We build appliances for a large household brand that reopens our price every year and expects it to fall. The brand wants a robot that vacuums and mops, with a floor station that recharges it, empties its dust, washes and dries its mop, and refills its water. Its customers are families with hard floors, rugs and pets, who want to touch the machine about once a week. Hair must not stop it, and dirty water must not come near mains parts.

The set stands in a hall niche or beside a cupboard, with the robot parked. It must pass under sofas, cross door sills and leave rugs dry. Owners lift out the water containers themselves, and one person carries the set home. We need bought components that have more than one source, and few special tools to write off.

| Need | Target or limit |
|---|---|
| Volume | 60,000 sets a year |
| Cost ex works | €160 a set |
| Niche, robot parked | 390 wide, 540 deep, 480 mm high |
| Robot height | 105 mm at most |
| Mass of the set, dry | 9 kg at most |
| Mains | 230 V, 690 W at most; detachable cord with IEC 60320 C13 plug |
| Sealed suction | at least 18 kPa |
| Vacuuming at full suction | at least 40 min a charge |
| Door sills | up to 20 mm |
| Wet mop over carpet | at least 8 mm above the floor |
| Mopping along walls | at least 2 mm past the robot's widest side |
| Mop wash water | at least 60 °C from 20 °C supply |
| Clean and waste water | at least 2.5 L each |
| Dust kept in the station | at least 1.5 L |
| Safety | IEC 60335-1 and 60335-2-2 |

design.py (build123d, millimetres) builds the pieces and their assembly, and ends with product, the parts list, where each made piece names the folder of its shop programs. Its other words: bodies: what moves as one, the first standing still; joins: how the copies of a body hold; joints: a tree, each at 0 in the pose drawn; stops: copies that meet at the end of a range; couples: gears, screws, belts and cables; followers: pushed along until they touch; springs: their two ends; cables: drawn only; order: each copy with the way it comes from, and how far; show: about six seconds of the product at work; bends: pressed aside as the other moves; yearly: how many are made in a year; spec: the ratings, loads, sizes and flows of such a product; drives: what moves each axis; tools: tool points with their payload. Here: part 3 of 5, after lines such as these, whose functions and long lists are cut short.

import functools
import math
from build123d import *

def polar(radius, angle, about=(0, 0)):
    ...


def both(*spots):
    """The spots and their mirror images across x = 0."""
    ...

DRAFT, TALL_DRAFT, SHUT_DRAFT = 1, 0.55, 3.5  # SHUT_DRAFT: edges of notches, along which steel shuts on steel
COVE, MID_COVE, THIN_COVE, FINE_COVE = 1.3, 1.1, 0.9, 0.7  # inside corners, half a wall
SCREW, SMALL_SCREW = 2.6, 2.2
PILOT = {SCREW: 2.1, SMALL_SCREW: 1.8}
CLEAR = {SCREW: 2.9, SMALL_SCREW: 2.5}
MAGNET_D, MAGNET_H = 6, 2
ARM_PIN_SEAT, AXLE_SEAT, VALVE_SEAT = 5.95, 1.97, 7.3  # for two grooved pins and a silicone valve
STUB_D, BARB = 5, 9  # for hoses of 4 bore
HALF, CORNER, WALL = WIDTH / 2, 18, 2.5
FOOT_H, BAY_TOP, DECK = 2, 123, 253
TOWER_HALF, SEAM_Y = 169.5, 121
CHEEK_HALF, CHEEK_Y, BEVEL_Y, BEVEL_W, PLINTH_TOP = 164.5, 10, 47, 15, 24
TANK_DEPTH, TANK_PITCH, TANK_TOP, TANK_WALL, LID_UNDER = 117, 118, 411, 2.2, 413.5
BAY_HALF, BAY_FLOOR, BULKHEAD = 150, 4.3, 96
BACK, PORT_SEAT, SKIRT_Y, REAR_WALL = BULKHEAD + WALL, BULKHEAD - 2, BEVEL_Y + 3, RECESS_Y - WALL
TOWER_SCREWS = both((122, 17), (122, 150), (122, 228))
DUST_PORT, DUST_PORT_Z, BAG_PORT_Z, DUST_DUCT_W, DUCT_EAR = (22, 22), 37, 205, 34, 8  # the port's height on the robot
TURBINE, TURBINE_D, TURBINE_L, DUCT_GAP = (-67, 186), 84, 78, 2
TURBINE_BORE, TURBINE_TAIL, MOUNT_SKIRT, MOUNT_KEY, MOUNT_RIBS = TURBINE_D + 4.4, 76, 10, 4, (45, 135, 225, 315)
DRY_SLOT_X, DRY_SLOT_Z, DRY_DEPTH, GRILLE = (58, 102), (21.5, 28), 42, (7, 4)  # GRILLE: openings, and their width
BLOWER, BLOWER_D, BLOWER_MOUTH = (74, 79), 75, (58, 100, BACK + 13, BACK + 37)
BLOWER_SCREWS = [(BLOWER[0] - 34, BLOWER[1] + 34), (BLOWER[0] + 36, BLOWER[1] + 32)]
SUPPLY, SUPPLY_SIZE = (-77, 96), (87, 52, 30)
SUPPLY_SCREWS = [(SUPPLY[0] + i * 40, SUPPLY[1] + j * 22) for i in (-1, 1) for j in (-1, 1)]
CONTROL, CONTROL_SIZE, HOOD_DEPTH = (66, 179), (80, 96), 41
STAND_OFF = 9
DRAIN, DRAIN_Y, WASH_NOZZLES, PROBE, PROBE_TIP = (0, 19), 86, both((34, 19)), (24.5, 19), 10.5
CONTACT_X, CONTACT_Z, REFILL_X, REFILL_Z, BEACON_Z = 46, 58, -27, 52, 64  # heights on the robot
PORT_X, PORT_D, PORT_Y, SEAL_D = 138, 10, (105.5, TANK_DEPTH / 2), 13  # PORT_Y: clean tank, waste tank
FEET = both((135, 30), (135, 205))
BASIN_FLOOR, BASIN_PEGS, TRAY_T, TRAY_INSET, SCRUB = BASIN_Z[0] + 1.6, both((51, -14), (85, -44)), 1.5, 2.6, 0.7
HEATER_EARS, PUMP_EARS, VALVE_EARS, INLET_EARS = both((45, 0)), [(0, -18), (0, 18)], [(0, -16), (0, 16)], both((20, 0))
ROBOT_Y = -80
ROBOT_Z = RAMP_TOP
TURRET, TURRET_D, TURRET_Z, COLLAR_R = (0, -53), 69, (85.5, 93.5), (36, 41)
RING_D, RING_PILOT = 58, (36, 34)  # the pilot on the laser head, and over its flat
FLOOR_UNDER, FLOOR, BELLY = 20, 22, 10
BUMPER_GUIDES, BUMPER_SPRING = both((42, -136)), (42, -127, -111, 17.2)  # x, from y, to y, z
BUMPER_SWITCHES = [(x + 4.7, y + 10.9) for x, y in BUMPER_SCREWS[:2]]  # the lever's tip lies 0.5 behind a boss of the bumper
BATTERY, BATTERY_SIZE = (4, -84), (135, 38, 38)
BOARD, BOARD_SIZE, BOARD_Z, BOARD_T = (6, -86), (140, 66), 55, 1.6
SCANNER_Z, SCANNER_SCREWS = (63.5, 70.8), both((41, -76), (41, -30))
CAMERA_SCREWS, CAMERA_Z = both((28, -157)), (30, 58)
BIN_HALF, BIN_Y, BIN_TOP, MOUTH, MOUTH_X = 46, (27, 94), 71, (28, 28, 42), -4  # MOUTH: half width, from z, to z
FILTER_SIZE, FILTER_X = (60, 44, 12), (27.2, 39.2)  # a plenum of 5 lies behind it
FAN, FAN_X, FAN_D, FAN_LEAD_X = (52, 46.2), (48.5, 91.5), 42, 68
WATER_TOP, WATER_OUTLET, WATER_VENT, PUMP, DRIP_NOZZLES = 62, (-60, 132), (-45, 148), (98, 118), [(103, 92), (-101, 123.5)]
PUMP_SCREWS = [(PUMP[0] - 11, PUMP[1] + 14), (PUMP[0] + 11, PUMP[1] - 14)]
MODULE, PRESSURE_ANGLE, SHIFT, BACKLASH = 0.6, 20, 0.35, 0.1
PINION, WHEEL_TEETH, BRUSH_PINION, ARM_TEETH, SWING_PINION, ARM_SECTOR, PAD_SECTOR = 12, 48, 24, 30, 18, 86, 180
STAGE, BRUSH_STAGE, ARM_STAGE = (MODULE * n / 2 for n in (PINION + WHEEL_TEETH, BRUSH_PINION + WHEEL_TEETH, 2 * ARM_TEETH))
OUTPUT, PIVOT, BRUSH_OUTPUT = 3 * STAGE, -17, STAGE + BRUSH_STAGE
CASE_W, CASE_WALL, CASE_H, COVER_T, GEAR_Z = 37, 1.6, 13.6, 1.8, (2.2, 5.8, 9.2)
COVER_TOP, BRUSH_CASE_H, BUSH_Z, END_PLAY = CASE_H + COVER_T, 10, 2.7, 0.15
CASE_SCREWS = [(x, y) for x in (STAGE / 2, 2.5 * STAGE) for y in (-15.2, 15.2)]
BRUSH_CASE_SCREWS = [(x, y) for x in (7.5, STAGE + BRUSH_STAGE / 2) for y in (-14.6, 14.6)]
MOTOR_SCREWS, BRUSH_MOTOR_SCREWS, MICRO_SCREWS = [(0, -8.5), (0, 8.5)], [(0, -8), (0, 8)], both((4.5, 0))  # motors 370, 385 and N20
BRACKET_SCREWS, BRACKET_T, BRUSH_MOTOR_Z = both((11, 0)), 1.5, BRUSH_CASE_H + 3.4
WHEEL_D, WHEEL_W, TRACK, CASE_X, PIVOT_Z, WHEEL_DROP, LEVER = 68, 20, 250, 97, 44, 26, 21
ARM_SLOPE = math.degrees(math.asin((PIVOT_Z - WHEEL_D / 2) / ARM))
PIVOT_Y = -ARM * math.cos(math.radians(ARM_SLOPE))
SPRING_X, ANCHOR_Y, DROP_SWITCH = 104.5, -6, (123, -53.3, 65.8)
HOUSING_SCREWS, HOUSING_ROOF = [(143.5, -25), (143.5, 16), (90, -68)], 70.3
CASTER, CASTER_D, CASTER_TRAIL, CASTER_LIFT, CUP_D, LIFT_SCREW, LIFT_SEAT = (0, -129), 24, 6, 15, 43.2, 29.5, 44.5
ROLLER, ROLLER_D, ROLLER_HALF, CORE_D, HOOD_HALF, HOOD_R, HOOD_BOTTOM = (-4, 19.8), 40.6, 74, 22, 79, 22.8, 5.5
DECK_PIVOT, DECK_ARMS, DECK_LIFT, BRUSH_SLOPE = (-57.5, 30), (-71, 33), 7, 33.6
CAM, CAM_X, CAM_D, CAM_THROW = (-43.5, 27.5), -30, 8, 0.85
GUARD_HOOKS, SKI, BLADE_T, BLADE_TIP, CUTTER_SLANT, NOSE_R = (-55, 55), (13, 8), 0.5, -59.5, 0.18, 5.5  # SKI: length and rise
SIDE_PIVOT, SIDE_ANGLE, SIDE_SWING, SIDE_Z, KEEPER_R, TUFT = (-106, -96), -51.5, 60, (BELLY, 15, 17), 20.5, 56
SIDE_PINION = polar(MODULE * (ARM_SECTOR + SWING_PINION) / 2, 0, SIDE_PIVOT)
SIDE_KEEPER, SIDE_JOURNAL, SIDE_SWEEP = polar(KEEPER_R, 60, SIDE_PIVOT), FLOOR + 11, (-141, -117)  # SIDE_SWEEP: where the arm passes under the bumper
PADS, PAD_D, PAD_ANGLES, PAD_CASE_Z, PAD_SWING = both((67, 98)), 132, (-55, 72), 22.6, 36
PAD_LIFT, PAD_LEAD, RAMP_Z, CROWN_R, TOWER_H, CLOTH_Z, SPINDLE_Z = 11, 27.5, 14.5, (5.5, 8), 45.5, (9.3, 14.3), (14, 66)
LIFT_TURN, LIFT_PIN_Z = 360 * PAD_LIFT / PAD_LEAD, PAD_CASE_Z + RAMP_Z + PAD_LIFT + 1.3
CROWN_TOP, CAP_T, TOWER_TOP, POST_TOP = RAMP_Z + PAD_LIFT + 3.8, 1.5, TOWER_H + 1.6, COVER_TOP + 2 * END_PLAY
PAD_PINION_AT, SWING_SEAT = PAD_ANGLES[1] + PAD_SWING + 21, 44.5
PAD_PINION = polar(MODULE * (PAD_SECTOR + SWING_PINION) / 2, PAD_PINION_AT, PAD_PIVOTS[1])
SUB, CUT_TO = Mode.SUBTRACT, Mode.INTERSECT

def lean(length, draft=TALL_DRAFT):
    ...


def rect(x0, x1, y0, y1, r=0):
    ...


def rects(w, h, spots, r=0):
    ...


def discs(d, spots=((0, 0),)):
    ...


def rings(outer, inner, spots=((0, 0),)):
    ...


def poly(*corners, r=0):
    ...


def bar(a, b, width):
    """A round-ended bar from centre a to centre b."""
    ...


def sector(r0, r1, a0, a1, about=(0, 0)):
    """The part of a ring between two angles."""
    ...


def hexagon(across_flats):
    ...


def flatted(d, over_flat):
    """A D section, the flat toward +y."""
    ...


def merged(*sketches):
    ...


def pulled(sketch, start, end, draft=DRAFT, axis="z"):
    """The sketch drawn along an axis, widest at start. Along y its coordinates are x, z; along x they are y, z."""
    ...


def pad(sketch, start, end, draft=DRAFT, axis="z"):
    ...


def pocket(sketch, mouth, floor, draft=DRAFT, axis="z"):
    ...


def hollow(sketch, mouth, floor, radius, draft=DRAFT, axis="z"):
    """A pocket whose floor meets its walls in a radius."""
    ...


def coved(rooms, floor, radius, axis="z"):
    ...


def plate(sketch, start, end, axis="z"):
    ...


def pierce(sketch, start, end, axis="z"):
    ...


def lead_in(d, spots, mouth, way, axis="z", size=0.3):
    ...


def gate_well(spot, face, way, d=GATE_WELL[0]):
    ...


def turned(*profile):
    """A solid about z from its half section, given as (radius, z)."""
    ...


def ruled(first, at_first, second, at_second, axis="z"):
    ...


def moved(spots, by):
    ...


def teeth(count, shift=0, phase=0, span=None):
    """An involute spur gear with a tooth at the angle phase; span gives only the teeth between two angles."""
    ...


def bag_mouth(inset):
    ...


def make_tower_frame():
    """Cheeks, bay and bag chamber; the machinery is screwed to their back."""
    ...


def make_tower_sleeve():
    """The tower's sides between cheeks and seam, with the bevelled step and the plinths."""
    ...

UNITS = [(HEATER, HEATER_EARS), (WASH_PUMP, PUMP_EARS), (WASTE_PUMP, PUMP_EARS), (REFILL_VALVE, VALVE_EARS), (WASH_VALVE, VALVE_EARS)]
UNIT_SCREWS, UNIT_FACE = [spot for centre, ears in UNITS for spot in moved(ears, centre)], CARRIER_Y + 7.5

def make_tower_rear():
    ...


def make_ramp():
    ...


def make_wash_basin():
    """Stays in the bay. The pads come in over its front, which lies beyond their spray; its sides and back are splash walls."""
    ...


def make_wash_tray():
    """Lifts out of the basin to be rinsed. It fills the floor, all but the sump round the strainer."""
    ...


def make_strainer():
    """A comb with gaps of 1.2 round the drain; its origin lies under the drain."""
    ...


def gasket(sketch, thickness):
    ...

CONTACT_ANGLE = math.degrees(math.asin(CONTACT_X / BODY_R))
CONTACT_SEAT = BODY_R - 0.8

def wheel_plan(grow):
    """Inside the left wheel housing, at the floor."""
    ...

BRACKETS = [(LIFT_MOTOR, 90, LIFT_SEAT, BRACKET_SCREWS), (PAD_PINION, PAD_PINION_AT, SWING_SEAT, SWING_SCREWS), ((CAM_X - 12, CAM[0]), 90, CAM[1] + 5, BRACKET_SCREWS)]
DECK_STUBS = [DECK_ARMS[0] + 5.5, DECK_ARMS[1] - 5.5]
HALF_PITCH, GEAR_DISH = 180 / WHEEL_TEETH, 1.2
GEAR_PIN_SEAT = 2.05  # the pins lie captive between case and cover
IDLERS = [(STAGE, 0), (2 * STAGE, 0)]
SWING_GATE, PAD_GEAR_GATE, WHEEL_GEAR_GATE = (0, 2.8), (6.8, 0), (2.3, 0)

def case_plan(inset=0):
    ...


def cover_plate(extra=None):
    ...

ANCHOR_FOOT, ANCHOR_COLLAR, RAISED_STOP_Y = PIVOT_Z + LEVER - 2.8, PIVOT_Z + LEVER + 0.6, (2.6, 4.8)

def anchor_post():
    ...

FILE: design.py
def anchor_toe():
    return rect(SPRING_X - 1.1, SPRING_X + 1.1, ANCHOR_Y + 3, ANCHOR_Y + 5.2)


def motor_notch():
    return poly((-70.4, FLOOR), (-70, 33), (-66, 42.5), (-65.8, 55), (-40.6, 55), (-40, FLOOR))


def toe_window():
    return pulled(rect(SPRING_X - 1.7, SPRING_X + 1.7, ANCHOR_Y + 3.2, RAISED_STOP_Y[0] - 1.2), HOUSING_ROOF + 2, ANCHOR_FOOT + 2, SHUT_DRAFT)


def wheel_housing():
    roof, outer = HOUSING_ROOF, TRACK / 2 + WHEEL_W / 2 + 2.4
    stop, stop_foot = PIVOT_Y + LEVER * math.sin(math.radians(WHEEL_DROP)) + 4.5, 61
    pad(wheel_plan(2), FLOOR, roof + 2, TALL_DRAFT)
    plate(merged(*[bar((x, y), (min(max(x, CASE_X), outer), y), 7.6) for x, y in HOUSING_SCREWS]), FLOOR, FLOOR + 2)
    hollow(wheel_plan(0), FLOOR, roof, THIN_COVE, TALL_DRAFT)
    pierce(discs(CLEAR[SCREW], HOUSING_SCREWS), FLOOR, FLOOR + 2)
    pocket(discs(5.6, HOUSING_SCREWS), FLOOR + 2, roof + 2, -TALL_DRAFT)
    pad(rect(109, 115, stop - 0.08, stop + 2), roof, stop_foot, TALL_DRAFT)  # stop of the dropped arm
    pad(rect(CASE_X - 1, CASE_X + COVER_TOP, *RAISED_STOP_Y), roof, WHEEL_D / 2 + 18.35, TALL_DRAFT)  # stop of the raised arm
    pad(rect(CASE_X + CASE_H, CASE_X + CASE_H + 1.5, stop + 1, RAISED_STOP_Y[0] + 1), roof, stop_foot, TALL_DRAFT)  # rib from stop to stop, in line with the arm's lever
    # the spring's rear loop lies level round a post, under a collar that ties the post to the stop and over a toe that is moulded through a window
    pad(anchor_post(), roof, ANCHOR_FOOT, TALL_DRAFT)
    pad(rect(SPRING_X - 3.2, SPRING_X + 3.2, ANCHOR_Y + 0.9, RAISED_STOP_Y[0] + 1), roof, ANCHOR_COLLAR, TALL_DRAFT)
    plate(anchor_toe(), ANCHOR_FOOT, ANCHOR_FOOT + 2)
    add(toe_window(), mode=SUB)
    # the drop switch's two pins, and a window and a groove for its lead
    x, y, z = DROP_SWITCH
    pins = [(x + side * 3.25, y) for side in (1, -1)]
    pad(discs(3.6, pins), roof, z)
    plate(discs(1.9, pins), z, z - 3)
    plate(rect(CASE_X - 1, x - 8, y + 10, y + 19), roof, roof - 1.3)
    pocket(rect(CASE_X - 4, x - 7, y + 11.5, y + 17.5), roof + 2, roof - 0.1)
    pierce(rect(x - 8, x + 7, y + 4, y + 17.5), roof - 1.3, roof + 2)
    pierce(motor_notch(), outer - 1, outer + 2.5, "x")
    for x in (CASE_X - 3.5, outer - 1):
        pierce(discs(ARM_PIN_SEAT, [(PIVOT_Y, PIVOT_Z)]), x, x + 3.6, "x")


def make_left_wheel_housing():
    with BuildPart() as housing:
        wheel_housing()
    return housing.part


def make_right_wheel_housing():
    with BuildPart() as housing:
        wheel_housing()
        mirror(about=Plane.YZ, mode=Mode.REPLACE)
    return housing.part


# ---------------------------------------------------------------- pads


def pad_cover(swings):
    output, at = [(OUTPUT, 0)], PAD_PINION_AT - PAD_ANGLES[1]
    with BuildPart() as cover:
        cover_plate()
        if swings:
            rack = Pos(PIVOT, 0) * teeth(PAD_SECTOR, 0, at + 180 / PAD_SECTOR, (at - PAD_SWING - 3.5, at + 1.5))
            plate(rack - [case_plan(0.5), discs(28, [(PIVOT, 0)]), sector(0, MODULE * PAD_SECTOR / 2 - 5, at - 10, at + 10, (PIVOT, 0))], CASE_H, COVER_TOP)
            plate(rack - [discs(MODULE * PAD_SECTOR - 8, [(PIVOT, 0)]), discs(5.4, CASE_SCREWS)], COVER_TOP, COVER_TOP + 4)
            pierce(discs(CLEAR[SMALL_SCREW], CASE_SCREWS), CASE_H, COVER_TOP)
        pad(discs(2 * CROWN_R[1] + 4.4, output), COVER_TOP, TOWER_TOP, TALL_DRAFT)
        pocket(discs(2 * CROWN_R[1] + 0.5, output), CASE_H, TOWER_H, TALL_DRAFT)
    return cover.part


def make_pad_cover():
    return pad_cover(False)


def make_swing_cover():
    return pad_cover(True)


def over_ramps(hand, rise, beyond):
    """The room over both ramps, from that height above them, and so many degrees beyond the cross pin's two ends."""
    inner, outer = CROWN_R
    angles = [-LIFT_TURN - beyond + (LIFT_TURN + 2 * beyond) * k / 12 for k in range(13)]
    cuts = [Plane((0, 0, 0), x_dir=(*polar(1, hand * a), 0), z_dir=(*polar(1, hand * a - 90), 0)) * rect(inner - 1, outer + 1, RAMP_Z + PAD_LIFT + rise + a * PAD_LEAD / 360, CROWN_TOP + 1) for a in angles]
    room = Solid.make_loft([cut.face().outer_wire() for cut in cuts])
    return [room, Rot(0, 0, 180) * room]


def pad_gear(hand):
    """The output gear. Turned backward, its two ramps wind up the cross pin of the spindle, which the O-ring holds back."""
    face = CASE_H - 0.3
    with BuildPart() as gear:
        plate(teeth(WHEEL_TEETH, -SHIFT, HALF_PITCH), GEAR_Z[2], face)
        pocket(rings(24.5, 18), face, face - 1.6, 5)
        pad(rings(2 * CROWN_R[1], 2 * CROWN_R[0]), face, CROWN_TOP, TALL_DRAFT)
        add(over_ramps(hand, 0, 10.6), mode=SUB)
        pocket(discs(5.27), face, GEAR_Z[2], TALL_DRAFT)
        gate_well(PAD_GEAR_GATE, GEAR_Z[2], 1)
    return gear.part


def ramp_cap(hand):
    """Closes the ramps to slots, and winds the pin down when turned forward. When the pad meets the floor it lifts against the spring."""
    with BuildPart() as cap:
        plate(rings(2 * CROWN_R[1] - 0.4, 5.25), CROWN_TOP, CROWN_TOP + CAP_T)
        wall = pulled(rings(2 * CROWN_R[1] - 0.4, 2 * CROWN_R[0]), CROWN_TOP, RAMP_Z, TALL_DRAFT)
        add([wall & room for room in over_ramps(hand, 2.85, 9)])
    return cap.part


def make_left_ramp_cap():
    return ramp_cap(1)


def make_right_ramp_cap():
    return ramp_cap(-1)

def make_left_pad_gear():
    return pad_gear(1)


def make_right_pad_gear():
    return pad_gear(-1)


DRIVE_PIN_Z = SPINDLE_Z[0] + 3.2


def make_pad_spindle():
    low, top = SPINDLE_Z
    with BuildPart() as spindle:
        add(turned((0, low), (2.1, low), (2.48, low + 0.4), (2.48, top - 0.4), (2.1, top), (0, top)))
        pierce(discs(2, [(0, DRIVE_PIN_Z), (0, LIFT_PIN_Z)]), -3, 3, "x")
    return spindle.part


def make_pad_carrier():
    under, low = CLOTH_Z[1], SPINDLE_Z[0]
    with BuildPart() as carrier:
        plate(discs(PAD_D - 6), under, under + 2)
        pad(discs(28), under, low - 3.2, 5)
        pocket(discs(24.4), under + 2, low - MAGNET_H + 0.3, 5)
        # the hub fits the spindle over 8; the magnet is glued in from below, against a shoulder
        top = PAD_CASE_Z - 0.4
        pad(discs(10.4), low - 2, FLOOR_UNDER - 0.8)
        pad(discs(8.2), FLOOR_UNDER - 0.8, top)
        pocket(discs(5.22), top, low, TALL_DRAFT)
        lead_in(5.22, [(0, 0)], top, -1)
        pierce(discs(MAGNET_D + 0.1), low - 3.2, low)
        pierce(rect(-6, 6, -1.1, 1.1), top, DRIVE_PIN_Z - 1.1)
        # water drips inside the rim, and through the holes to the cloth
        plate(rings(93, 90), under + 2, under + 3.2)
        pierce(discs(12, [polar(38, a) for a in range(0, 360, 45)]), under, under + 2)
    return carrier.part


def make_pad_cloth():
    return gasket(rings(PAD_D, 29), CLOTH_Z[1] - CLOTH_Z[0])


# ---------------------------------------------------------------- caster

EAR_Z, STEM_D = LIFT_SEAT - 7, 6.05
STEM_COLLAR = (8, 0.5)  # across and high: the fork bears on the cup close to its axis, so that it swivels freely
NUT_SLOT, NUT_LEDGE = (6.95, 3.3), 1.1  # width and height for an M4 nut to ISO 4032, and the floor and roof that hold it
NUT_Z = EAR_Z + NUT_LEDGE


def nut_slot():
    """The nut is pushed in from the ear's end, so that the lead screw can both push and pull the cup. Behind it the slot narrows and cores the ear."""
    width, height = NUT_SLOT
    seat = Pos(LIFT_SCREW, 0) * (hexagon(width) + rect(0, 30, -width / 2, width / 2))
    return pulled(seat, NUT_Z, NUT_Z + height, 0) + pulled(rects(3.6, height - 0.4, [(0, NUT_Z + height / 2)]), LIFT_SCREW, CUP_D / 2, DRAFT, "x")


def make_caster_cup():
    ear, ear_top, top = [(LIFT_SCREW, 0)], NUT_Z + NUT_SLOT[1] + NUT_LEDGE, LIFT_SEAT + 6
    with BuildPart() as cup:
        pad(discs(CUP_D), EAR_Z, 14, TALL_DRAFT)
        pad(discs(CUP_D) + bar((15, 0), ear[0], 10.4), EAR_Z, ear_top, TALL_DRAFT)
        pad(discs(CUP_D), EAR_Z, top, TALL_DRAFT)  # long enough not to cock when it is out
        plate(rect(CUP_D / 2 - 1.2, CUP_D / 2 + 2, -2, 2), EAR_Z + 5, LIFT_SEAT)  # upper stop
        pocket(discs(CUP_D - 3.4), top, EAR_Z + 5)
        hollow(discs(CUP_D - 3.6), 14, 29, MID_COVE, TALL_DRAFT)
        hollow(rings(CUP_D - 3.8, STEM_D + 4), EAR_Z + 5, 31, MID_COVE)
        pocket(discs(STEM_D + 0.25), 29, EAR_Z + 5, TALL_DRAFT)
        add(nut_slot(), mode=SUB)
        pierce(discs(4.5, ear), EAR_Z, ear_top)
    return cup.part


def make_caster_fork():
    top, axle = 28.9, (CASTER_TRAIL, CASTER_D / 2)
    with BuildPart() as fork:
        plate(discs(26), top - 2.6, top - STEM_COLLAR[1])
        pad(discs(STEM_COLLAR[0]), top - STEM_COLLAR[1], top)
        pad(rects(2.4, 13, both((8.6, 2.5))), top - 2.6, axle[1] - 4, TALL_DRAFT)
        pad(discs(STEM_D), top, EAR_Z + 5.2, TALL_DRAFT)
        pocket(discs(PILOT[SCREW] + 0.05), EAR_Z + 5.2, top - 1, TALL_DRAFT)
        pierce(discs(AXLE_SEAT, [axle]), -11, 11, "x")
    return fork.part


def make_caster_wheel():
    r = CASTER_D / 2
    with BuildPart() as wheel:
        add(turned((1.1, -7), (3, -7), (3.1, -1), (r - 3.2, -1), (r - 3.1, -7), (r - 1.4, -7), (r - 0.1, -3), (r, 0), (r - 0.1, 3), (r - 1.4, 7), (r - 3.1, 7), (r - 3.2, 1), (3.1, 1), (3, 7), (1.1, 7)))
    return wheel.part


# ---------------------------------------------------------------- main brush

BRUSH_MOTOR = polar(BRUSH_OUTPUT, 180 - BRUSH_SLOPE, ROLLER)
BRUSH_COVER_TOP = BRUSH_CASE_H + COVER_T
DECK_PILOTS = [polar(v, 90 - BRUSH_SLOPE, polar(u, -BRUSH_SLOPE, BRUSH_MOTOR)) for u, v in BRUSH_CASE_SCREWS[2:]]
LEDGE_TOP, THROAT_Y, END_WALL, GUARD_HOOK_HALF = 13, 23, 4.2, 4.3
ARM_ROOT = ROLLER[0] - HOOD_R - 2


def arch(radius, bottom, splay=0.3):
    y, z = ROLLER
    return discs(2 * radius, [ROLLER]) - rect(y - 40, y + 40, z - 40, z) + poly((y - radius - splay, bottom), (y + radius + splay, bottom), (y + radius, z), (y - radius, z))


def make_brush_deck():
    y, z = ROLLER
    with BuildPart() as deck:
        plate(arch(HOOD_R, HOOD_BOTTOM), -HOOD_HALF, HOOD_HALF, "x")
        pad(rect(-36, 36, y, THROAT_Y, 3), HOOD_BOTTOM, MOUTH[2] + 4, TALL_DRAFT)
        pad(rects(9, 2 * HOOD_R + 2.2, [(x, y) for x in GUARD_HOOKS]), HOOD_BOTTOM, LEDGE_TOP)
        # the two arms to the pivot, and the finger over the cam
        for x, end, low in [(x, DECK_PIVOT[0] - 3, DECK_PIVOT[1] - 3) for x in DECK_ARMS] + [(CAM_X + 5.5, CAM[0] - 3, CAM[1] + CAM_D / 2 - CAM_THROW)]:
            add(pulled(rect(x - 1.5, x + 1.5, end, y - 10), HOOD_BOTTOM, low, TALL_DRAFT) - pulled(rect(-HALF, HALF, -HALF, ARM_ROOT), HOOD_BOTTOM, low, SHUT_DRAFT))
            pad(rect(x - 1.25, x + 1.25, end, y - 10), low + 3, low + 7)
            plate(rect(x - 1.25, x + 1.25, end, y - 10), low + 3, low)
        for arm, stub in zip(DECK_ARMS, DECK_STUBS):
            way = math.copysign(1, stub - arm)
            plate(discs(4, [DECK_PIVOT]), arm, stub + 1.9 * way, "x")
            pad(discs(4, [DECK_PIVOT]), stub + 1.9 * way, stub + 2.5 * way, 45, "x")
        inside = HOOD_HALF - END_WALL + 0.3
        add(pulled(arch(HOOD_R - 2, HOOD_BOTTOM - 0.01), -inside, inside, 0, "x") & pulled(rect(-inside, inside, -40, 40), HOOD_BOTTOM, 50, TALL_DRAFT), mode=SUB)
        pocket(rect(-34, 34, y + 2, THROAT_Y - 2, 1.5), HOOD_BOTTOM, MOUTH[2] + 2, TALL_DRAFT)
        pierce(rect(MOUTH_X - MOUTH[0] + 1, MOUTH_X + MOUTH[0] - 1, *MOUTH[1:], 3), THROAT_Y - 3, THROAT_Y + 1, "y")
        pierce(arch(8.1, HOOD_BOTTOM - 1, 0.2), -HOOD_HALF, HOOD_HALF, "x")
        pierce(discs(PILOT[SMALL_SCREW], DECK_PILOTS), inside - 1, HOOD_HALF, "x")
    return deck.part


def make_brush_guard():
    """Its four barbs slope both ways: a pull at one end takes it off."""
    y = ROLLER[0]
    reach = HOOD_R + 1.15
    with BuildPart() as guard:
        plate(rect(-HOOD_HALF, HOOD_HALF - 1, y - reach - 1.3, y + reach + 1.3, 3) + rect(-36, 36, y, THROAT_Y + 0.5, 3), HOOD_BOTTOM - 2, HOOD_BOTTOM)
        pierce(rect(1 - ROLLER_HALF, ROLLER_HALF - 1, y - 16.5, y + 16.5, 3), HOOD_BOTTOM - 2, HOOD_BOTTOM)
        edge, sole = y - reach - 1.3, HOOD_BOTTOM - 2
        ski = poly((edge + 0.5, sole), (edge, sole), (edge - SKI[0], sole + SKI[1]), (edge - SKI[0], sole + SKI[1] + 2.2), (edge, sole + 2.2), (edge, HOOD_BOTTOM), (edge + 0.5, HOOD_BOTTOM))
        plate(ski, 3 - HOOD_HALF, HOOD_HALF - 4, "x")  # lifts the floating deck over sills
        for x in GUARD_HOOKS:
            for side in (1, -1):
                hook = [(0.1, HOOD_BOTTOM), (0, LEDGE_TOP - 0.25), (-0.85, LEDGE_TOP + 0.9), (-0.8, LEDGE_TOP + 1.3), (0.5, LEDGE_TOP + 3.5), (1.1, LEDGE_TOP + 3.5), (1.3, HOOD_BOTTOM)]
                add(pulled(poly(*[(y + side * (reach + u), v) for u, v in hook]), x - 5, x + 5, 0, "x") & pulled(rect(x - GUARD_HOOK_HALF, x + GUARD_HOOK_HALF, -40, 40), HOOD_BOTTOM, 20, SHUT_DRAFT))
                pierce(rect(x - 4.5, x + 4.5, y + side * (reach + 0.1), y + side * (reach - 1.8)), HOOD_BOTTOM - 2, HOOD_BOTTOM)
    return guard.part


def brush_case_plan(inset=0):
    return bar((0, 0), (BRUSH_OUTPUT, 0), 34 - 2 * inset)


def make_brush_case():
    output = [(BRUSH_OUTPUT, 0)]
    with BuildPart() as case:
        pad(brush_case_plan() + discs(5.4, BRUSH_CASE_SCREWS), BRUSH_CASE_H, 0, TALL_DRAFT)
        add(coved(pulled(brush_case_plan(CASE_WALL), BRUSH_CASE_H, CASE_WALL, TALL_DRAFT), CASE_WALL, THIN_COVE) - pulled(discs(5, BRUSH_CASE_SCREWS), BRUSH_CASE_H, CASE_WALL, -TALL_DRAFT), mode=SUB)
        pocket(discs(CLEAR[SMALL_SCREW] + 0.1, BRUSH_CASE_SCREWS), BRUSH_CASE_H, 0, TALL_DRAFT)
        pierce(discs(3), CASE_WALL, 1)  # for the end of the motor's shaft
        plate(discs(5, IDLERS[:1]), CASE_WALL, GEAR_Z[0] + GEAR_DISH - END_PLAY)
        pierce(discs(GEAR_PIN_SEAT, IDLERS[:1]), GEAR_Z[0] + GEAR_DISH, 0.8)
        pad(discs(8.4, output), CASE_WALL, GEAR_Z[1] - END_PLAY)
        pierce(discs(5.17, output), GEAR_Z[1], CASE_WALL)
    return case.part


def make_brush_cover():
    with BuildPart() as cover:
        plate(brush_case_plan() + discs(5.4, BRUSH_CASE_SCREWS), BRUSH_CASE_H, BRUSH_COVER_TOP)
        plate(discs(5, IDLERS[:1]), BRUSH_CASE_H, GEAR_Z[0] + 7.4 + END_PLAY)
        plate(discs(21), BRUSH_COVER_TOP, BRUSH_MOTOR_Z)
        pad(discs(4.6, BRUSH_CASE_SCREWS[:2]), BRUSH_COVER_TOP, 16.5)
        pad(discs(15.8, [(BRUSH_OUTPUT, 0)]), BRUSH_COVER_TOP, 15.5)
        holes = [discs(10.1), discs(2.8, BRUSH_MOTOR_SCREWS), discs(12.22, [(BRUSH_OUTPUT, 0)]), discs(PILOT[SMALL_SCREW], BRUSH_CASE_SCREWS[:2]), discs(CLEAR[SMALL_SCREW], BRUSH_CASE_SCREWS[2:])]
        pierce(merged(*holes), 9, 17)
        pierce(discs(GEAR_PIN_SEAT, IDLERS[:1]), 9, 10.9)
    return cover.part


def diamond(side):
    return poly(*[polar(side / math.sqrt(2), a) for a in range(0, 360, 90)])


def make_roller_gear():
    with BuildPart() as gear:
        plate(teeth(WHEEL_TEETH, -SHIFT, HALF_PITCH), GEAR_Z[1], BRUSH_CASE_H - 0.2)
        pocket(rings(24, 15), GEAR_Z[1], GEAR_Z[1] + 1.6, 5)
        plate(discs(12), BRUSH_CASE_H - 0.2, 16)
        plate(rings(4.95, 1.8), GEAR_Z[1], 2)
        pocket(Rot(0, 0, -BRUSH_SLOPE) * diamond(6.25), 16, 7.6, TALL_DRAFT)
        pocket(Rot(0, 0, -BRUSH_SLOPE) * diamond(7.3), 16, 12.6, 9)  # bell mouth, in which the roller swings by 8
    return gear.part


CORE_END, CORE_BORE, SQUARE_LENGTH, COMB_SEAT, SWASH = -72.8, 14.3, 8.5, 8.4, (6, 12, 4)  # SWASH: the bearing that strokes the blade
THRUST_PIP = (2, 0.7)  # across and long: on the socket's floor it takes the cutter spring's thrust, and keeps the comb in step with the blade
CORE_DOWEL, DOWEL_BOSS = (35, 5), (3.4, 8.5)  # DOWEL_BOSS: across and high, round the hole for the other half's dowel
SWASH_PLACE = Location(Plane((BLADE_TIP - 0.03, 0, 0), x_dir=(0, 1, 0), z_dir=(1, 0, -CUTTER_SLANT))) * Pos(0, 0, -SWASH[2])


def make_roller_shell():
    """Half of the roller's core, which lies along x; the blades lie between the two halves."""
    r, tip = CORE_D / 2, ROLLER_HALF + SQUARE_LENGTH
    rooms = [(-68.8, -51), (-49.4, -14.6), (-13, 13), (14.6, 26), (27.6, 34), (36, ROLLER_HALF - 2.5)]
    with BuildPart() as shell:
        plate(discs(CORE_D), CORE_END, ROLLER_HALF, "x")
        add(pulled(rect(CORE_END, ROLLER_HALF, -20, 20), 0, r + 1), mode=CUT_TO)
        crown = [Plane.YZ.offset(ROLLER_HALF + x) * diamond(side).face().outer_wire() for x, side in ((-1, 5.6), (4.2, 6), (5.8, 6), (SQUARE_LENGTH, 5))]
        pip = pulled(discs(THRUST_PIP[0]), tip, tip + THRUST_PIP[1], 0, "x")
        add((pip + Solid.make_loft(crown, ruled=True)) & pulled(rect(0, tip + THRUST_PIP[1], -20, 20), 0, r))
        for start, end in rooms:
            add(pulled(discs(CORE_D - 4), start, end, 0, "x") & pulled(rect(start, end, -20, 20), 0, r), mode=SUB)
        pierce(discs(CORE_BORE), CORE_END, rooms[0][0] + 1, "x")  # runs on the cap
        pierce(rect(-52, 16, -6.1, 6.1), 0, BLADE_T + 0.08)
        pierce(discs(5.4), 25, 29, "x")  # the cutter spring's cradle
        plate(discs(6), COMB_SEAT, r - 1)  # seat of the spring that presses the comb on the blade
        plate(discs(3.6), COMB_SEAT, COMB_SEAT - 2)
        pierce(rect(-12, 12, -20, 20), 0, 1.8)  # window for hair, on both sides
        plate(discs(1.4, [CORE_DOWEL]), 0, -1.5)
        dowel_hole = [(CORE_DOWEL[0], -CORE_DOWEL[1])]
        pad(discs(DOWEL_BOSS[0], dowel_hole), DOWEL_BOSS[1], 0)
        pierce(discs(1.5, dowel_hole), 0, 2)
    return shell.part


def roller_sleeve(hand):
    """Four helical fins, which lead hair to the roller's middle."""
    length = ROLLER_HALF - 2 - 13
    fins = merged(discs(CORE_D + 2.4), *[bar(polar(CORE_D / 2, a), polar(ROLLER_D / 2 - 0.7, a), 1.4) for a in range(45, 360, 90)])
    with BuildPart() as sleeve:
        add(Solid.extrude_linear_with_rotation(fins.face(), (0, 0, 0), (0, 0, length), hand * 50))
        pierce(discs(CORE_D - 0.45), 0, length)
    return sleeve.part


def make_left_roller_sleeve():
    return roller_sleeve(1)


def make_right_roller_sleeve():
    return roller_sleeve(-1)


def blade_teeth(count, tip):
    return [spot for k in range(count) for x in [(k - (count - 1) / 2) * 3.2] for spot in ((x - 1.1, 8.4), (x - 0.6, tip), (x + 0.6, tip), (x + 1.1, 8.4))]


# The teeth stand out of the core, so that wound hair falls between them; the comb's are the longer, and guard the blade's.
COMB_TIP, CUTTER_TIP, BEVEL_ANGLE = CORE_D / 2 + 1.6, CORE_D / 2 + 1, 8
COMB_OUTLINE = [(-18, -6), (-18, 6), (-11.8, 6), (-11.8, CORE_D / 2), *blade_teeth(7, COMB_TIP)[1:-1], (11.8, CORE_D / 2), (11.8, 6), (18, 6), (18, -6)]
BLADE_NOSE = [(BLADE_TIP + 4.5, -6), (BLADE_TIP + 4.5, 3), (BLADE_TIP + 1, 4.2), (BLADE_TIP, NOSE_R - 0.4), (BLADE_TIP, NOSE_R + 0.4), (BLADE_TIP + 1, 6.6), (BLADE_TIP + 5, 6)]
BLADE_OUTLINE = [*BLADE_NOSE, (-10.5, 6), (-10.5, 8.4), *blade_teeth(6, CUTTER_TIP), (10.5, 8.4), (10.5, 6), (21, 6), (21, 1.8), (24, 1.8), (24, -1.8), (21, -1.8), (21, -6)]


def blade(outline, tip, side):
    """The ground bevel thins the teeth from the face that looks to that side."""
    flat = BLADE_T * (side < 0)
    with BuildPart() as steel:
        plate(poly(*outline), 0, BLADE_T)
        pierce(poly((tip + 1, flat), (tip - 9, flat + side * lean(10, BEVEL_ANGLE)), (tip + 1, flat + side * 2)), -20, 20, "x")
    return steel.part


def make_fixed_comb():
    return blade(COMB_OUTLINE, COMB_TIP, -1)


def make_moving_blade():
    return blade(BLADE_OUTLINE, CUTTER_TIP, 1)


def make_roller_cap():
    """The roller's idle journal. A ball bearing sits aslant on its end; the outer ring runs round with the blade and strokes it."""
    inside = END_WALL - 0.3 - HOOD_HALF
    swash = Pos(0, *ROLLER) * SWASH_PLACE
    with BuildPart() as cap:
        pad(arch(8, HOOD_BOTTOM, 0.15), inside + 0.4, -HOOD_HALF, TALL_DRAFT, "x")
        pocket(rects(12.6, 5.6, [(ROLLER[0], HOOD_BOTTOM + 4.4)], 1), -HOOD_HALF, inside - 1, axis="x")
        plate(discs(21, [ROLLER]), inside + 0.4, CORE_END - 0.2, "x")
        add(pulled(discs(14.05, [ROLLER]), CORE_END - 0.2, BLADE_TIP, TALL_DRAFT, "x") - swash * pulled(discs(40), -0.6, 20, 0))
        add(swash * turned((0, -1), (3.7, -1), (3.7, 0), (SWASH[0] / 2 + 0.01, 0), (SWASH[0] / 2 + 0.01, SWASH[2] - 0.9), (SWASH[0] / 2 - 0.3, SWASH[2] - 0.5), (0, SWASH[2] - 0.5)))
        add(pulled(discs(10.4, [ROLLER]), -HOOD_HALF, BLADE_TIP, DRAFT, "x") - swash * pulled(discs(40), -2.6, 20, 0), mode=SUB)
        pocket(discs(2.4, [ROLLER]), BLADE_TIP - 9, BLADE_TIP - 2.2, axis="x")
    return cap.part


def make_lift_cam():
    with BuildPart() as cam:
        plate(discs(CAM_D, [(0, -CAM_THROW)]), 0, 6)
        plate(discs(6) + rect(-8, 0, -1.5, 1.5), 0, -2.5)  # lug that stops it after half a turn
        pierce(flatted(2.96, 2.48), -2.5, 6)
    return cam.part


# ---------------------------------------------------------------- side brush

ARM_SHAFTS = [(k * ARM_STAGE, 0) for k in range(3)]
ARM_SCREWS = [(x, side * y) for x, y in ((11.5, 11.4), (1.5 * ARM_STAGE, 9.1)) for side in (1, -1)]
ARM_GEAR_Z, SIDE_MOTOR_Z = (SIDE_Z[0] + 1.7, SIDE_Z[1] - 0.3), 23.8


def arm_plan(inset=0):
    big, small, length = 16.5 - inset, 11.6 - inset, 2 * ARM_STAGE
    touch = math.degrees(math.acos((big - small) / length))
    return merged(discs(2 * big), discs(2 * small, [(length, 0)]), poly(polar(big, touch), polar(big, -touch), polar(small, -touch, (length, 0)), polar(small, touch, (length, 0))))


def make_side_arm():
    low, top, _ = SIDE_Z
    with BuildPart() as arm:
        pad(arm_plan(), top, low)
        hollow(arm_plan(1.4), top, low + 1.5, FINE_COVE)
        pierce(discs(7.22, ARM_SHAFTS[1:]) + discs(CLEAR[SMALL_SCREW], ARM_SCREWS), low, low + 1.5)
    return arm.part


def make_side_arm_cover():
    low, under, top = SIDE_Z
    at = -SIDE_ANGLE
    with BuildPart() as cover:
        plate(arm_plan(), under, top)
        plate(teeth(ARM_SECTOR, 0, at + 180 / ARM_SECTOR, (at - 8, at + SIDE_SWING + 8)) + sector(0, KEEPER_R + 4.4, at + 40, at + 72 + SIDE_SWING), under, under + 2.4)
        pad(discs(32.4), top, FLOOR_UNDER - 0.1)
        pad(discs(29.1), FLOOR_UNDER - 0.1, SIDE_JOURNAL + 1, TALL_DRAFT)
        pocket(discs(25.4), under, SIDE_MOTOR_Z - 2)
        pocket(discs(25.5), SIDE_JOURNAL + 1, SIDE_MOTOR_Z, TALL_DRAFT)
        pad(discs(4.3, ARM_SCREWS), under, low + 1.5)
        pierce(discs(PILOT[SMALL_SCREW], ARM_SCREWS), low, under + 1.2)
        slot = sector(KEEPER_R - 2.75, KEEPER_R + 2.75, at + 60, at + 60 + SIDE_SWING) + discs(5.4, [polar(KEEPER_R, at + 60 + a) for a in (0, SIDE_SWING)])
        pierce(slot + discs(7.22, ARM_SHAFTS[1:]), under, under + 3)
        pierce(discs(7.3) + discs(3.2, MOTOR_SCREWS), SIDE_MOTOR_Z - 2, SIDE_MOTOR_Z)
    return cover.part


def make_arm_gear():
    with BuildPart() as gear:
        plate(teeth(ARM_TEETH), *ARM_GEAR_Z)
        plate(discs(7), ARM_GEAR_Z[1], SIDE_Z[2])
        pocket(rings(14, 8), ARM_GEAR_Z[1], ARM_GEAR_Z[1] - 1.2, 5)
        pierce(flatted(3.96, 3.48), ARM_GEAR_Z[0], SIDE_Z[2])
    return gear.part


HUB_WEB = (SIDE_Z[0] - 3.4, SIDE_Z[0] - 2.1)


def make_side_brush_gear():
    with BuildPart() as gear:
        plate(teeth(ARM_TEETH), *ARM_GEAR_Z)
        plate(discs(7), ARM_GEAR_Z[1], SIDE_Z[2])
        pocket(rings(14, 8), ARM_GEAR_Z[1], ARM_GEAR_Z[1] - 1.2, 5)
        plate(discs(7), ARM_GEAR_Z[0], SIDE_Z[0] - 0.3)
        plate(diamond(4.6), SIDE_Z[0] - 0.3, HUB_WEB[1])
        pierce(discs(PILOT[SMALL_SCREW]), HUB_WEB[1], SIDE_Z[2] - 1)
    return gear.part


TUFT_Z, TUFT_D, TUFT_SOCKET, HUB_TURN, HUB_UNDER = SIDE_Z[0] - 3.1, 2.2, (5, 10.2), 62, 4.7  # the sockets end inside the arm's screws


def make_side_brush_hub():
    """Domed, and well clear of the floor: only the bristles reach down."""
    with BuildPart() as hub:
        pad(discs(13), TUFT_Z, SIDE_Z[0] - 0.3, 5)
        add(turned((0, TUFT_Z), (6.5, TUFT_Z), (6.4, TUFT_Z - 0.8), (3.4, HUB_UNDER), (0, HUB_UNDER)))
        for turn in (0, 90):
            add(Rot(0, 0, turn) * pulled(discs(3.7, [(0, TUFT_Z)]), 4, TUFT_SOCKET[1], 0, "x"))
            add(Rot(0, 0, turn) * pulled(discs(TUFT_D + 0.1, [(0, TUFT_Z)]), *TUFT_SOCKET, 0, "x"), mode=SUB)
        pierce(Rot(0, 0, -HUB_TURN) * diamond(4.7), SIDE_Z[0], HUB_WEB[1])
        pierce(discs(4.8), 0, HUB_WEB[0])
        pierce(discs(CLEAR[SMALL_SCREW]), 0, SIDE_Z[0])
    return hub.part


# ---------------------------------------------------------------- bought parts, to their outside sizes


def solid_of(*profile):
    with BuildPart() as part:
        add(turned(*profile))
    return part.part


def tube(outer, inner, length):
    return gasket(rings(outer, inner) if inner else discs(outer), length)


def pan_screw(d, length, head, height, point):
    with BuildPart() as screw:
        add(turned((0, -length), (d / 2 - point * 0.5, -length), (d / 2, point - length), (d / 2, 0), (head / 2, 0), (head / 2, 0.58 * height), (head / 3, height), (0, height)))
        pierce(rects(0.55 * head, 0.13 * head, [(0, 0)]) + rects(0.13 * head, 0.55 * head, [(0, 0)]), height, 0.4 * height)
    return screw.part


@functools.cache
def make_tapping_screw(d, length):
    return pan_screw(d, length, round(1.9 * d, 1), round(0.83 * d, 2), 0.8 * d)


@functools.cache
def make_machine_screw(d, length):
    return pan_screw(d, length, *{1.6: (3.2, 1.3), 2.5: (5, 2.1), 3: (5.6, 2.4)}[d], 0.12 * d)


def make_dowel(d, length):
    return solid_of((0, 0), (0.4 * d, 0), (d / 2, 0.1 * d), (d / 2, length - 0.1 * d), (0.4 * d, length), (0, length))


def make_spring_pin(length):
    """Slotted spring pin ISO 8752, as it sits in its hole of 2."""
    with BuildPart() as pin:
        add(turned((0.6, 0), (0.8, 0), (1, 0.45), (1, length - 0.45), (0.8, length), (0.6, length)))
        pierce(rect(0, 2, -0.12, 0.12), 0, length)
    return pin.part


def make_nut():
    return gasket(hexagon(7) - discs(4), 3.2)


def make_o_ring():
    with BuildPart() as ring:
        Torus(3.25, 0.75)
    return ring.part


def make_motor(d, length, shaft=2, boss=(6.4, 1.6), thread=3, screws=MOTOR_SCREWS, encoder=0):
    """A motor's case: its face on z = 0, its shaft toward -z."""
    with BuildPart() as motor:
        plate(discs(d), 0, length)
        chamfer(motor.edges().filter_by(GeomType.CIRCLE), 0.5)
        plate(discs(boss[0]), 0, -boss[1])
        plate(discs(encoder) if encoder else rects(2, 0.5, both((d / 2 - 3, 0))) + discs(6), length, length + (5 if encoder else 2))
        pierce(discs(thread, screws), 0, 4)
        pierce(discs(shaft + 0.06), -boss[1], 12)
    return motor.part


def make_motor_shaft(d, length, flat):
    with BuildPart() as shaft:
        plate(discs(d), 11.9, -length)
        pierce(rect(-d, d, flat - d / 2, d), -3, -length)
    return shaft.part


def make_micro_motor():
    """N20 gear motor: its face on z = 0, its shaft toward -z."""
    with BuildPart() as motor:
        plate(rects(12, 10, [(0, 0)]), 0, 9)
        plate(discs(12) & rects(13, 10, [(0, 0)]), 9, 24)
        plate(discs(5) + rects(0.4, 1.8, both((4, 0))), 24, 26.5)
        plate(discs(4), 0, -0.8)
        pierce(discs(1.6, MICRO_SCREWS), 0, 2.2)
        pierce(discs(3.06), -0.8, 8)
    return motor.part


def make_micro_shaft():
    with BuildPart() as shaft:
        plate(discs(3), 7.9, -1)
        plate(flatted(3, 2.5), -1, -10)
    return shaft.part


LEAD_SCREW = 22


def make_lead_screw():
    return solid_of((0, 7.9), (1.5, 7.9), (1.5, -1.5), (2, -1.5), (2, -LEAD_SCREW), (0, -LEAD_SCREW))


def make_switch_case():
    """Subminiature microswitch: the origin between its holes, its lever toward +y."""
    with BuildPart() as case:
        plate(rect(-6.4, 6.4, -1.5, 5) - discs(2, both((3.25, 0))), 0, 5.8)
        pierce(rect(-5.6, -5.45, 2, 5), 1.3, 4.5)
        plate(rects(1.2, 3.5, [(x, -3.2) for x in (-5, 0, 5)]), 2.65, 3.15)
    return case.part


def make_switch_lever():
    with BuildPart() as lever:
        plate(poly((-5.6, 2), (-5.6, 5.5), (5.2, 7.8), (5.23, 7.65), (-5.45, 5.38), (-5.45, 2)), 1.3, 4.5)
    return lever.part


def make_battery():
    with BuildPart() as pack:
        plate(rects(*BATTERY_SIZE[1:], [(0, BATTERY_SIZE[2] / 2)], 9), -BATTERY_SIZE[0] / 2, BATTERY_SIZE[0] / 2, "x")
    return pack.part


def make_scanner():
    low, top = SCANNER_Z
    with BuildPart() as base:
        plate(rects(70, 70, [TURRET], 20), low, top)
        plate(merged(*[bar((x, y), (x * 0.5, y), 7) for x, y in SCANNER_SCREWS]) - discs(CLEAR[SCREW], SCANNER_SCREWS), low, low + 2)
        plate(discs(24, [(-14, -14)]), 53, top)  # belt motor
        pierce(discs(20.1, [TURRET]), top, low + 2)
    return base.part


def make_laser_head():
    with BuildPart() as head:
        add(turned((0, SCANNER_Z[0] + 2.1), (10, SCANNER_Z[0] + 2.1), (10, SCANNER_Z[1] + 0.5), (25, SCANNER_Z[1] + 0.5), (25, 87), (0, 87)))
        plate(flatted(*RING_PILOT), 87, 88.5)
        pierce(discs(6, both((8, 82))), 19, 26, "y")
    return head.part


def make_camera():
    low, top = CAMERA_Z
    with BuildPart() as camera:
        plate(rect(-21, 21, -163, -154, 1), low, top)
        plate(bar(*CAMERA_SCREWS, 6) - discs(CLEAR[SCREW], CAMERA_SCREWS), low, low + 2)
        plate(discs(9, [(0, (low + top) / 2)]) + discs(4, both((14, (low + top) / 2))), -163, -164, "y")
    return camera.part


def make_eye():
    """An infrared emitter or receiver for a hole of 8."""
    return solid_of((0, 2.4), (3.7, 2.4), (4, 2), (4, -2), (5, -2), (5, -6), (0, -6))


def make_fan():
    """The suction fan, with its two rubber mounts; the air enters along the axis and leaves at the motor's end."""
    r, length = FAN_D / 2, FAN_X[1] - FAN_X[0]
    with BuildPart() as fan:
        add(turned((13, 0), (r, 0), (r, length), (0, length), (0, 5), (13, 5)))
        for z in (5, length - 10):
            plate(rects(FAN_D + 3.4, FAN_D + 3.4, [(0, 0)], 12), z, z + 6)
        pierce(discs(4.5, [polar(16.5, a) for a in range(0, 360, 45)]), length, 4)
    return fan.part


def make_filter():
    """22 pleats, 190 cm2, behind a mesh."""
    w, h, deep = FILTER_SIZE
    with BuildPart() as pleats:
        plate(rects(w, h, [(0, 0)]), 0, deep)
        pierce(rects(1.4, h - 4, [(2.5 * (k - 10.5), 0) for k in range(22)]), 0.4, deep - 0.6)
        pierce(rects(w - 6, h - 4, [(0, 0)]), 0, 0.6)
    return pleats.part


PUMP_SIZE, VALVE_SIZE = (27, 56), (20, 30)


def barbs(d, length):
    return [(length / 2 - 5, y, d + BARB) for y in (-6, 6)]


def stubs(spots, foot, tip):
    plate(discs(STUB_D, spots), foot, tip - 3)
    pad(discs(STUB_D + 0.8, spots), tip - 3, tip, 12)


def make_hose_clip():
    with BuildPart() as clip:
        plate(rings(STUB_D + 1.2, STUB_D) + rects(0.6, 2.6, both((0.9, STUB_D / 2 + 1.4))), 0, 4)
    return clip.part


def make_level_probe():
    """Two electrodes that hang from a plug; the plug lies along +y."""
    with BuildPart() as probe:
        plate(discs(5), -6, BACK - DRAIN_Y + 3, "y")
        plate(discs(1.6, [(0, -3.5), (0, 2.5)]), 0, PROBE_TIP - PROBE[1])
    return probe.part


def make_unit(d, length, ears):
    """A pump or valve: a round body along x, over a foot with two screw holes, and its hose barbs."""
    with BuildPart() as unit:
        plate(bar(*ears, 7) - discs(CLEAR[SCREW], ears), 0, 2)
        plate(rects(10, 10, [(0, 0)]), 0, 4)
        plate(discs(d, [(0, d / 2 + 1)]), -length / 2, length / 2, "x")
        stubs([(x, y) for x, y, _ in barbs(d, length)], d / 2, d + BARB)
    return unit.part


def make_metering_pump():
    """Stands in the robot's frame."""
    foot = CAMERA_Z[0]
    with BuildPart() as pump:
        plate(bar(*PUMP_SCREWS, 7) - discs(CLEAR[SCREW], PUMP_SCREWS), foot, foot + 2)
        plate(discs(22, [PUMP]), foot, METERING_TOP - 6)
        plate(discs(2.6, METERING_BARBS), foot, METERING_TOP)
    return pump.part


def make_sensor(height):
    """An infrared pair in a case of 16 x 8."""
    return gasket(rects(16, 8, [(0, 0)]), height)


def make_float():
    with BuildPart() as ring:
        plate(rings(22, 6.6), 0, 10)
        fillet(ring.edges().filter_by(lambda edge: edge.geom_type == GeomType.CIRCLE and edge.radius > 10), 2)
    return ring.part


HEATER_BARBS, METERING_BARBS, METERING_TOP = [(-30, 0), (30, 7), (30, -7)], moved([(-6, 0), (3, -5), (3, 5)], PUMP), 54


def make_heater():
    with BuildPart() as heater:
        plate(bar(*HEATER_EARS, 9) - discs(CLEAR[SCREW], HEATER_EARS), 0, 2)
        plate(rects(74, 26, [(0, 0)], 3), 0, 30)
        stubs(HEATER_BARBS, 30, 30 + BARB)
        plate(discs(14, both((12, 0))), 30, 35)  # thermostat and thermal fuse
    return heater.part


def make_tank_valve():
    """Drawn open: its flange on z = 0, its stem toward +z."""
    with BuildPart() as valve:
        add(turned((2.2, -1), (4.1, -1), (4.1, 0), (3.25, 0), (3.2, 5), (2.2, 5)))
        plate(rects(5, 1, [(0, 0)]), 3.5, 5)
        plate(discs(2), 3.5, TANK_FLOOR - DECK + 1)
    return valve.part


def make_refill_valve():
    """Its funnel takes the nozzle's tip from 3.5 off the middle."""
    return solid_of((2.6, 0), (3.4, 0), (4.6, 2.6), (4, 2.7), (4, 6.5), (6.2, 6.5), (6.2, 9.4), (5.2, 9.4), (2.6, 5.6))


def make_elbow(d, down, out):
    """A hose elbow: one leg down from the origin, one along +y."""
    with BuildPart() as elbow:
        plate(discs(d), d / 2, -down)
        plate(discs(d - 0.02), 0, out, "y")
        pierce(discs(0.7 * d), 0, -down)
        pierce(discs(0.65 * d), 0, out, "y")
    return elbow.part


def make_turbine():
    r, tail = TURBINE_D / 2, TURBINE_TAIL / 2
    with BuildPart() as turbine:
        add(turned((18, 0), (r, 0), (r, 30), (tail, 34), (tail, TURBINE_L), (0, TURBINE_L), (0, 6), (18, 6)))
        pierce(rects(11, MOUNT_KEY, both((tail, 0))), TURBINE_L, TURBINE_L - MOUNT_SKIRT)
    return turbine.part


def make_blower():
    """Stands in the station's frame."""
    front = BACK + STAND_OFF + 1
    with BuildPart() as blower:
        plate(discs(BLOWER_D - 5, [BLOWER]) + rect(56, 102, 41, BLOWER[1]), front, front + 30, "y")
        plate(merged(*[bar(spot, BLOWER, 8) for spot in BLOWER_SCREWS]) - discs(CLEAR[SCREW], BLOWER_SCREWS), front, front + 2, "y")
        pierce(rings(48, 26, [BLOWER]), front + 30, front + 4, "y")
        pierce(rect(*BLOWER_MOUTH), 40, 58)
    return blower.part


def make_air_heater():
    with BuildPart() as heater:
        plate(rects(52, DRY_DEPTH - 2, [(0, 0)]) - rects(1.6, 28, [(3 * k, 0) for k in range(-7, 8)]), 0, 11)
    return heater.part


def make_power_supply():
    """Potted in its case; its leads leave the two ends."""
    w, h, tall = SUPPLY_SIZE
    corners = moved(SUPPLY_SCREWS, (-SUPPLY[0], -SUPPLY[1]))
    with BuildPart() as supply:
        plate(rects(w, h, [(0, 0)], 2), 0, tall)
        pierce(rects(10, 10, corners, 2), BOARD_T, tall)
        pierce(discs(3.2, corners), 0, BOARD_T)
    return supply.part


def make_inlet():
    with BuildPart() as inlet:
        plate(rects(50, 36, [(0, 0)], 5) - discs(3.4, INLET_EARS), 0, 3)
        plate(rects(27, 31.5, [(0, 0)], 2), 0, -16)
        plate(rects(0.8, 4.8, [(-7, -2), (0, 2), (7, -2)]), -16, -24)
        pierce(rects(24, 16, [(0, -5)], 2) - rects(2, 4, [(-7, -7), (0, -3), (7, -7)]), 3, -13)
        plate(rects(24, 8, [(0, 10)], 1), 3, 4)  # fuse drawer
    return inlet.part


def make_bag():
    """Stands in the station's frame, its card collar on the spigot."""
    with BuildPart() as bag:
        plate(bag_mouth(5), CHEEK_Y + 9, BULKHEAD - 6, "y")
        pierce(bag_mouth(6), CHEEK_Y + 10, BULKHEAD - 8, "y")
        pierce(discs(28.1, [(0, BAG_PORT_Z)]), BULKHEAD - 9, BULKHEAD, "y")
    return bag.part


def make_tuft():
    """It spreads and droops toward -y, so that the floor bends its tip."""
    with BuildPart() as tuft:
        plate(discs(TUFT_D), 0, 12)
        add(ruled(discs(TUFT_D), 12, discs(3.8, [(0, 1.5 - TUFT_Z)]), TUFT))
    return tuft.part


# ---------------------------------------------------------------- places


def frame(origin, z_dir, x_dir):
    return Location(Plane(origin, x_dir=x_dir, z_dir=z_dir))


def each(part, places):
    return [place * part for place in places]


def over(spots, z, *frames):
    """Places that look up, at these spots of each frame."""
    return [base * Pos(x, y, z) for base in frames or [ROBOT] for x, y in spots]


def under(spots, z, *frames):
    return [place * Rot(180, 0, 0) for place in over(spots, z, *frames)]


def rearward(spots, y):
    return [Pos(x, y, z) * Rot(-90, 0, 0) for x, z in spots]


def forward(spots, y):
    return [Pos(x, y, z) * Rot(90, 0, 0) for x, z in spots]

X, Y, Z = Vector(1, 0, 0), Vector(0, 1, 0), Vector(0, 0, 1)
ORIGIN, OUT, PIVOTS = [(0, 0)], [(OUTPUT, 0)], [(PIVOT, 0)]
TANKS = [Pos(), Pos(0, TANK_PITCH, 0)]
LATCHES = [tank * Pos(side * HALF, TANK_DEPTH / 2, LID_UNDER) * Rot(0, 0, 90 - 90 * side) for tank in TANKS for side in (1, -1)]
TANK_FLOOR = DECK + 4 + TANK_WALL
PORTS = both((PORT_X, PORT_Y[0]), (PORT_X, TANK_PITCH + PORT_Y[1]))
BOARD_FACE = BACK + STAND_OFF + 1
HEATER_PLACE, WASH_PLACE, WASTE_PLACE, REFILL_PLACE, STOP_PLACE = rearward([centre for centre, _ in UNITS], UNIT_FACE)
STUB_TIPS = [HEATER_PLACE * Pos(x, y, 30 + BARB) for x, y in HEATER_BARBS]
STUB_TIPS += [place * Pos(*tip) for place, size in ((WASH_PLACE, PUMP_SIZE), (WASTE_PLACE, PUMP_SIZE), (REFILL_PLACE, VALVE_SIZE), (STOP_PLACE, VALVE_SIZE)) for tip in barbs(*size)]
STUB_TIPS += rearward(WASH_NOZZLES, BACK + BARB)
CONTROL_PLACE = frame((CONTROL[0], BOARD_FACE, CONTROL[1]), Y, -X)

ROBOT = Pos(0, ROBOT_Y, ROBOT_Z)
ARM_WAY = Vector(0, *polar(1, -ARM_SLOPE))
WHEEL_TRAINS = [ROBOT * frame(Vector(side * CASE_X, PIVOT_Y, PIVOT_Z) - ARM_WAY * PIVOT, X * side, ARM_WAY) for side in (1, -1)]
PAD_TRAINS = [ROBOT * Pos(*polar(-OUTPUT, angle, centre), PAD_CASE_Z) * Rot(0, 0, angle) for angle, centre in zip(PAD_ANGLES, PADS)]
TRAINS = WHEEL_TRAINS + PAD_TRAINS
SPINDLES = [ROBOT * Pos(*centre) * Rot(0, 0, angle) for angle, centre in zip(PAD_ANGLES, PADS)]
BRUSH_TRAIN = ROBOT * frame((HOOD_HALF + BRUSH_COVER_TOP, *BRUSH_MOTOR), -X, (0, *polar(1, -BRUSH_SLOPE)))
ROLLER_AXIS = ROBOT * Pos(0, *ROLLER)
SIDE_ARM = ROBOT * Pos(*SIDE_PIVOT) * Rot(0, 0, SIDE_ANGLE)
SIDE_BRUSH = SIDE_ARM * Pos(*ARM_SHAFTS[2]) * Rot(0, 0, HUB_TURN)
CASTER_AXIS = ROBOT * Pos(*CASTER)
CASTER_AXLE = CASTER_AXIS * frame((0, CASTER_TRAIL, CASTER_D / 2), X, Y)
BRACKET_PLACES = [ROBOT * Pos(*centre, top) * Rot(0, 0, angle) for centre, angle, top, _ in BRACKETS]
# the four micro motors: caster lift, pad swing, brush lift, side brush swing
MICROS = [place * Pos(0, 0, BRACKET_T) for place in BRACKET_PLACES[:2]] + [ROBOT * frame((CAM_X, *CAM), -X, -Y), ROBOT * Pos(*SIDE_PINION, FLOOR) * Rot(0, 0, 90)]
MICRO_SHAFTS = [ROBOT * Pos(*PAD_PINION, SWING_SEAT + BRACKET_T) * Rot(0, 0, PAD_PINION_AT), MICROS[2], ROBOT * Pos(*SIDE_PINION, FLOOR)]
SWITCHES = [ROBOT * Pos(x, y, FLOOR) * Rot(0, 0, 180) for x, y in BUMPER_SWITCHES] + [ROBOT * frame((x, y, DROP_SWITCH[2]), -Z, X) for x, y in both(DROP_SWITCH[:2])]
CONTACTS = [ROBOT * Rot(0, 0, -side * CONTACT_ANGLE) * rearward([(0, CONTACT_Z)], CONTACT_SEAT)[0] for side in (1, -1)]

# ---------------------------------------------------------------- springs: wire, outside, active coils, free and fitted length
WASHER_T, THRUST_T = 0.8, 1
PEG_Z, SPRING_Y = PIVOT_Z + LEVER, PIVOT_Y + 2.7
LOOPED_LENGTH, LOOP_REACH = 41, 9.1  # the close-wound wheel spring, free, inside its loops; they reach round peg and post, and the table's lengths leave that out
PAD_SPRING_Z, CUTTER_SPRING_X = PAD_CASE_Z + CROWN_TOP + CAP_T + THRUST_T, 21
SPRINGS = {
    "wheel": (0.9, 7, 33, round(LOOPED_LENGTH - LOOP_REACH, 1), round(ANCHOR_Y - SPRING_Y, 1)),  # 7.9 N at the wheel and 6 N when dropped; with the pads down, a wheel bears 8 N
    "bumper": (0.4, 5.2, 10, 22, BUMPER_SPRING[2] - BUMPER_SPRING[1]),
    "pad": (0.5, 8, 6, 25, round(PAD_CASE_Z + TOWER_H - PAD_SPRING_Z, 1)),  # with its own weight, each pad presses with 3 N
    "cutter": (0.5, 5.2, 8, 18, 13),
    "comb": (0.4, 5.2, 4, 12, round(COMB_SEAT - BLADE_T, 1)),
}


def coil(name):
    wire, outside, _, _, fitted = SPRINGS[name]
    return tube(outside, outside - 2 * wire, fitted)


def make_wheel_spring():
    return coil("wheel")


def make_bumper_spring():
    return coil("bumper")


def make_pad_spring():
    return coil("pad")


def make_cutter_spring():
    return coil("cutter")


def make_comb_spring():
    return coil("comb")


WHEEL_SPRINGS = [ROBOT * place for place in rearward(both((SPRING_X, PEG_Z)), SPRING_Y)]
BUMPER_SPRINGS = [ROBOT * place for place in rearward(both((BUMPER_SPRING[0], BUMPER_SPRING[3])), BUMPER_SPRING[1])]
PAD_SPRINGS, CUTTER_SPRING, COMB_SPRING = over(PADS, PAD_SPRING_Z), ROLLER_AXIS * frame((CUTTER_SPRING_X, 0, 0), X, Y), ROLLER_AXIS * Pos(0, 0, -COMB_SEAT)


if __name__ == "__main__":
    screw, long_screw = make_tapping_screw(SCREW, 8), make_tapping_screw(SCREW, 10)
    washer, magnet = tube(8, 2.7, WASHER_T), tube(MAGNET_D, 0, MAGNET_H)
    assembly = Compound(children=[
        # station
        Pos() * make_tower_frame(),  # Tower frame-1
        Pos() * make_tower_sleeve(),  # Tower sleeve-1
        Pos() * make_tower_rear(),  # Tower rear-1
        *each(long_screw, rearward(TOWER_SCREWS, SEAM_Y + 1)),  # Tower screw
        *each(solid_of((0, 0), (6, 0), (5, -FOOT_H), (0, -FOOT_H)), over(FEET, FOOT_H, Pos())),  # Foot
        Pos() * make_ramp(),  # Ramp-1
        Pos() * make_wash_basin(),  # Wash basin-1
        Pos() * make_wash_tray(),  # Wash tray-1
        Pos(0, DRAIN_Y, BASIN_FLOOR) * make_strainer(),  # Strainer-1
        Pos(DRAIN[0], DRAIN_Y, DRAIN[1]) * make_elbow(7, 11, 20),  # Drain elbow-1
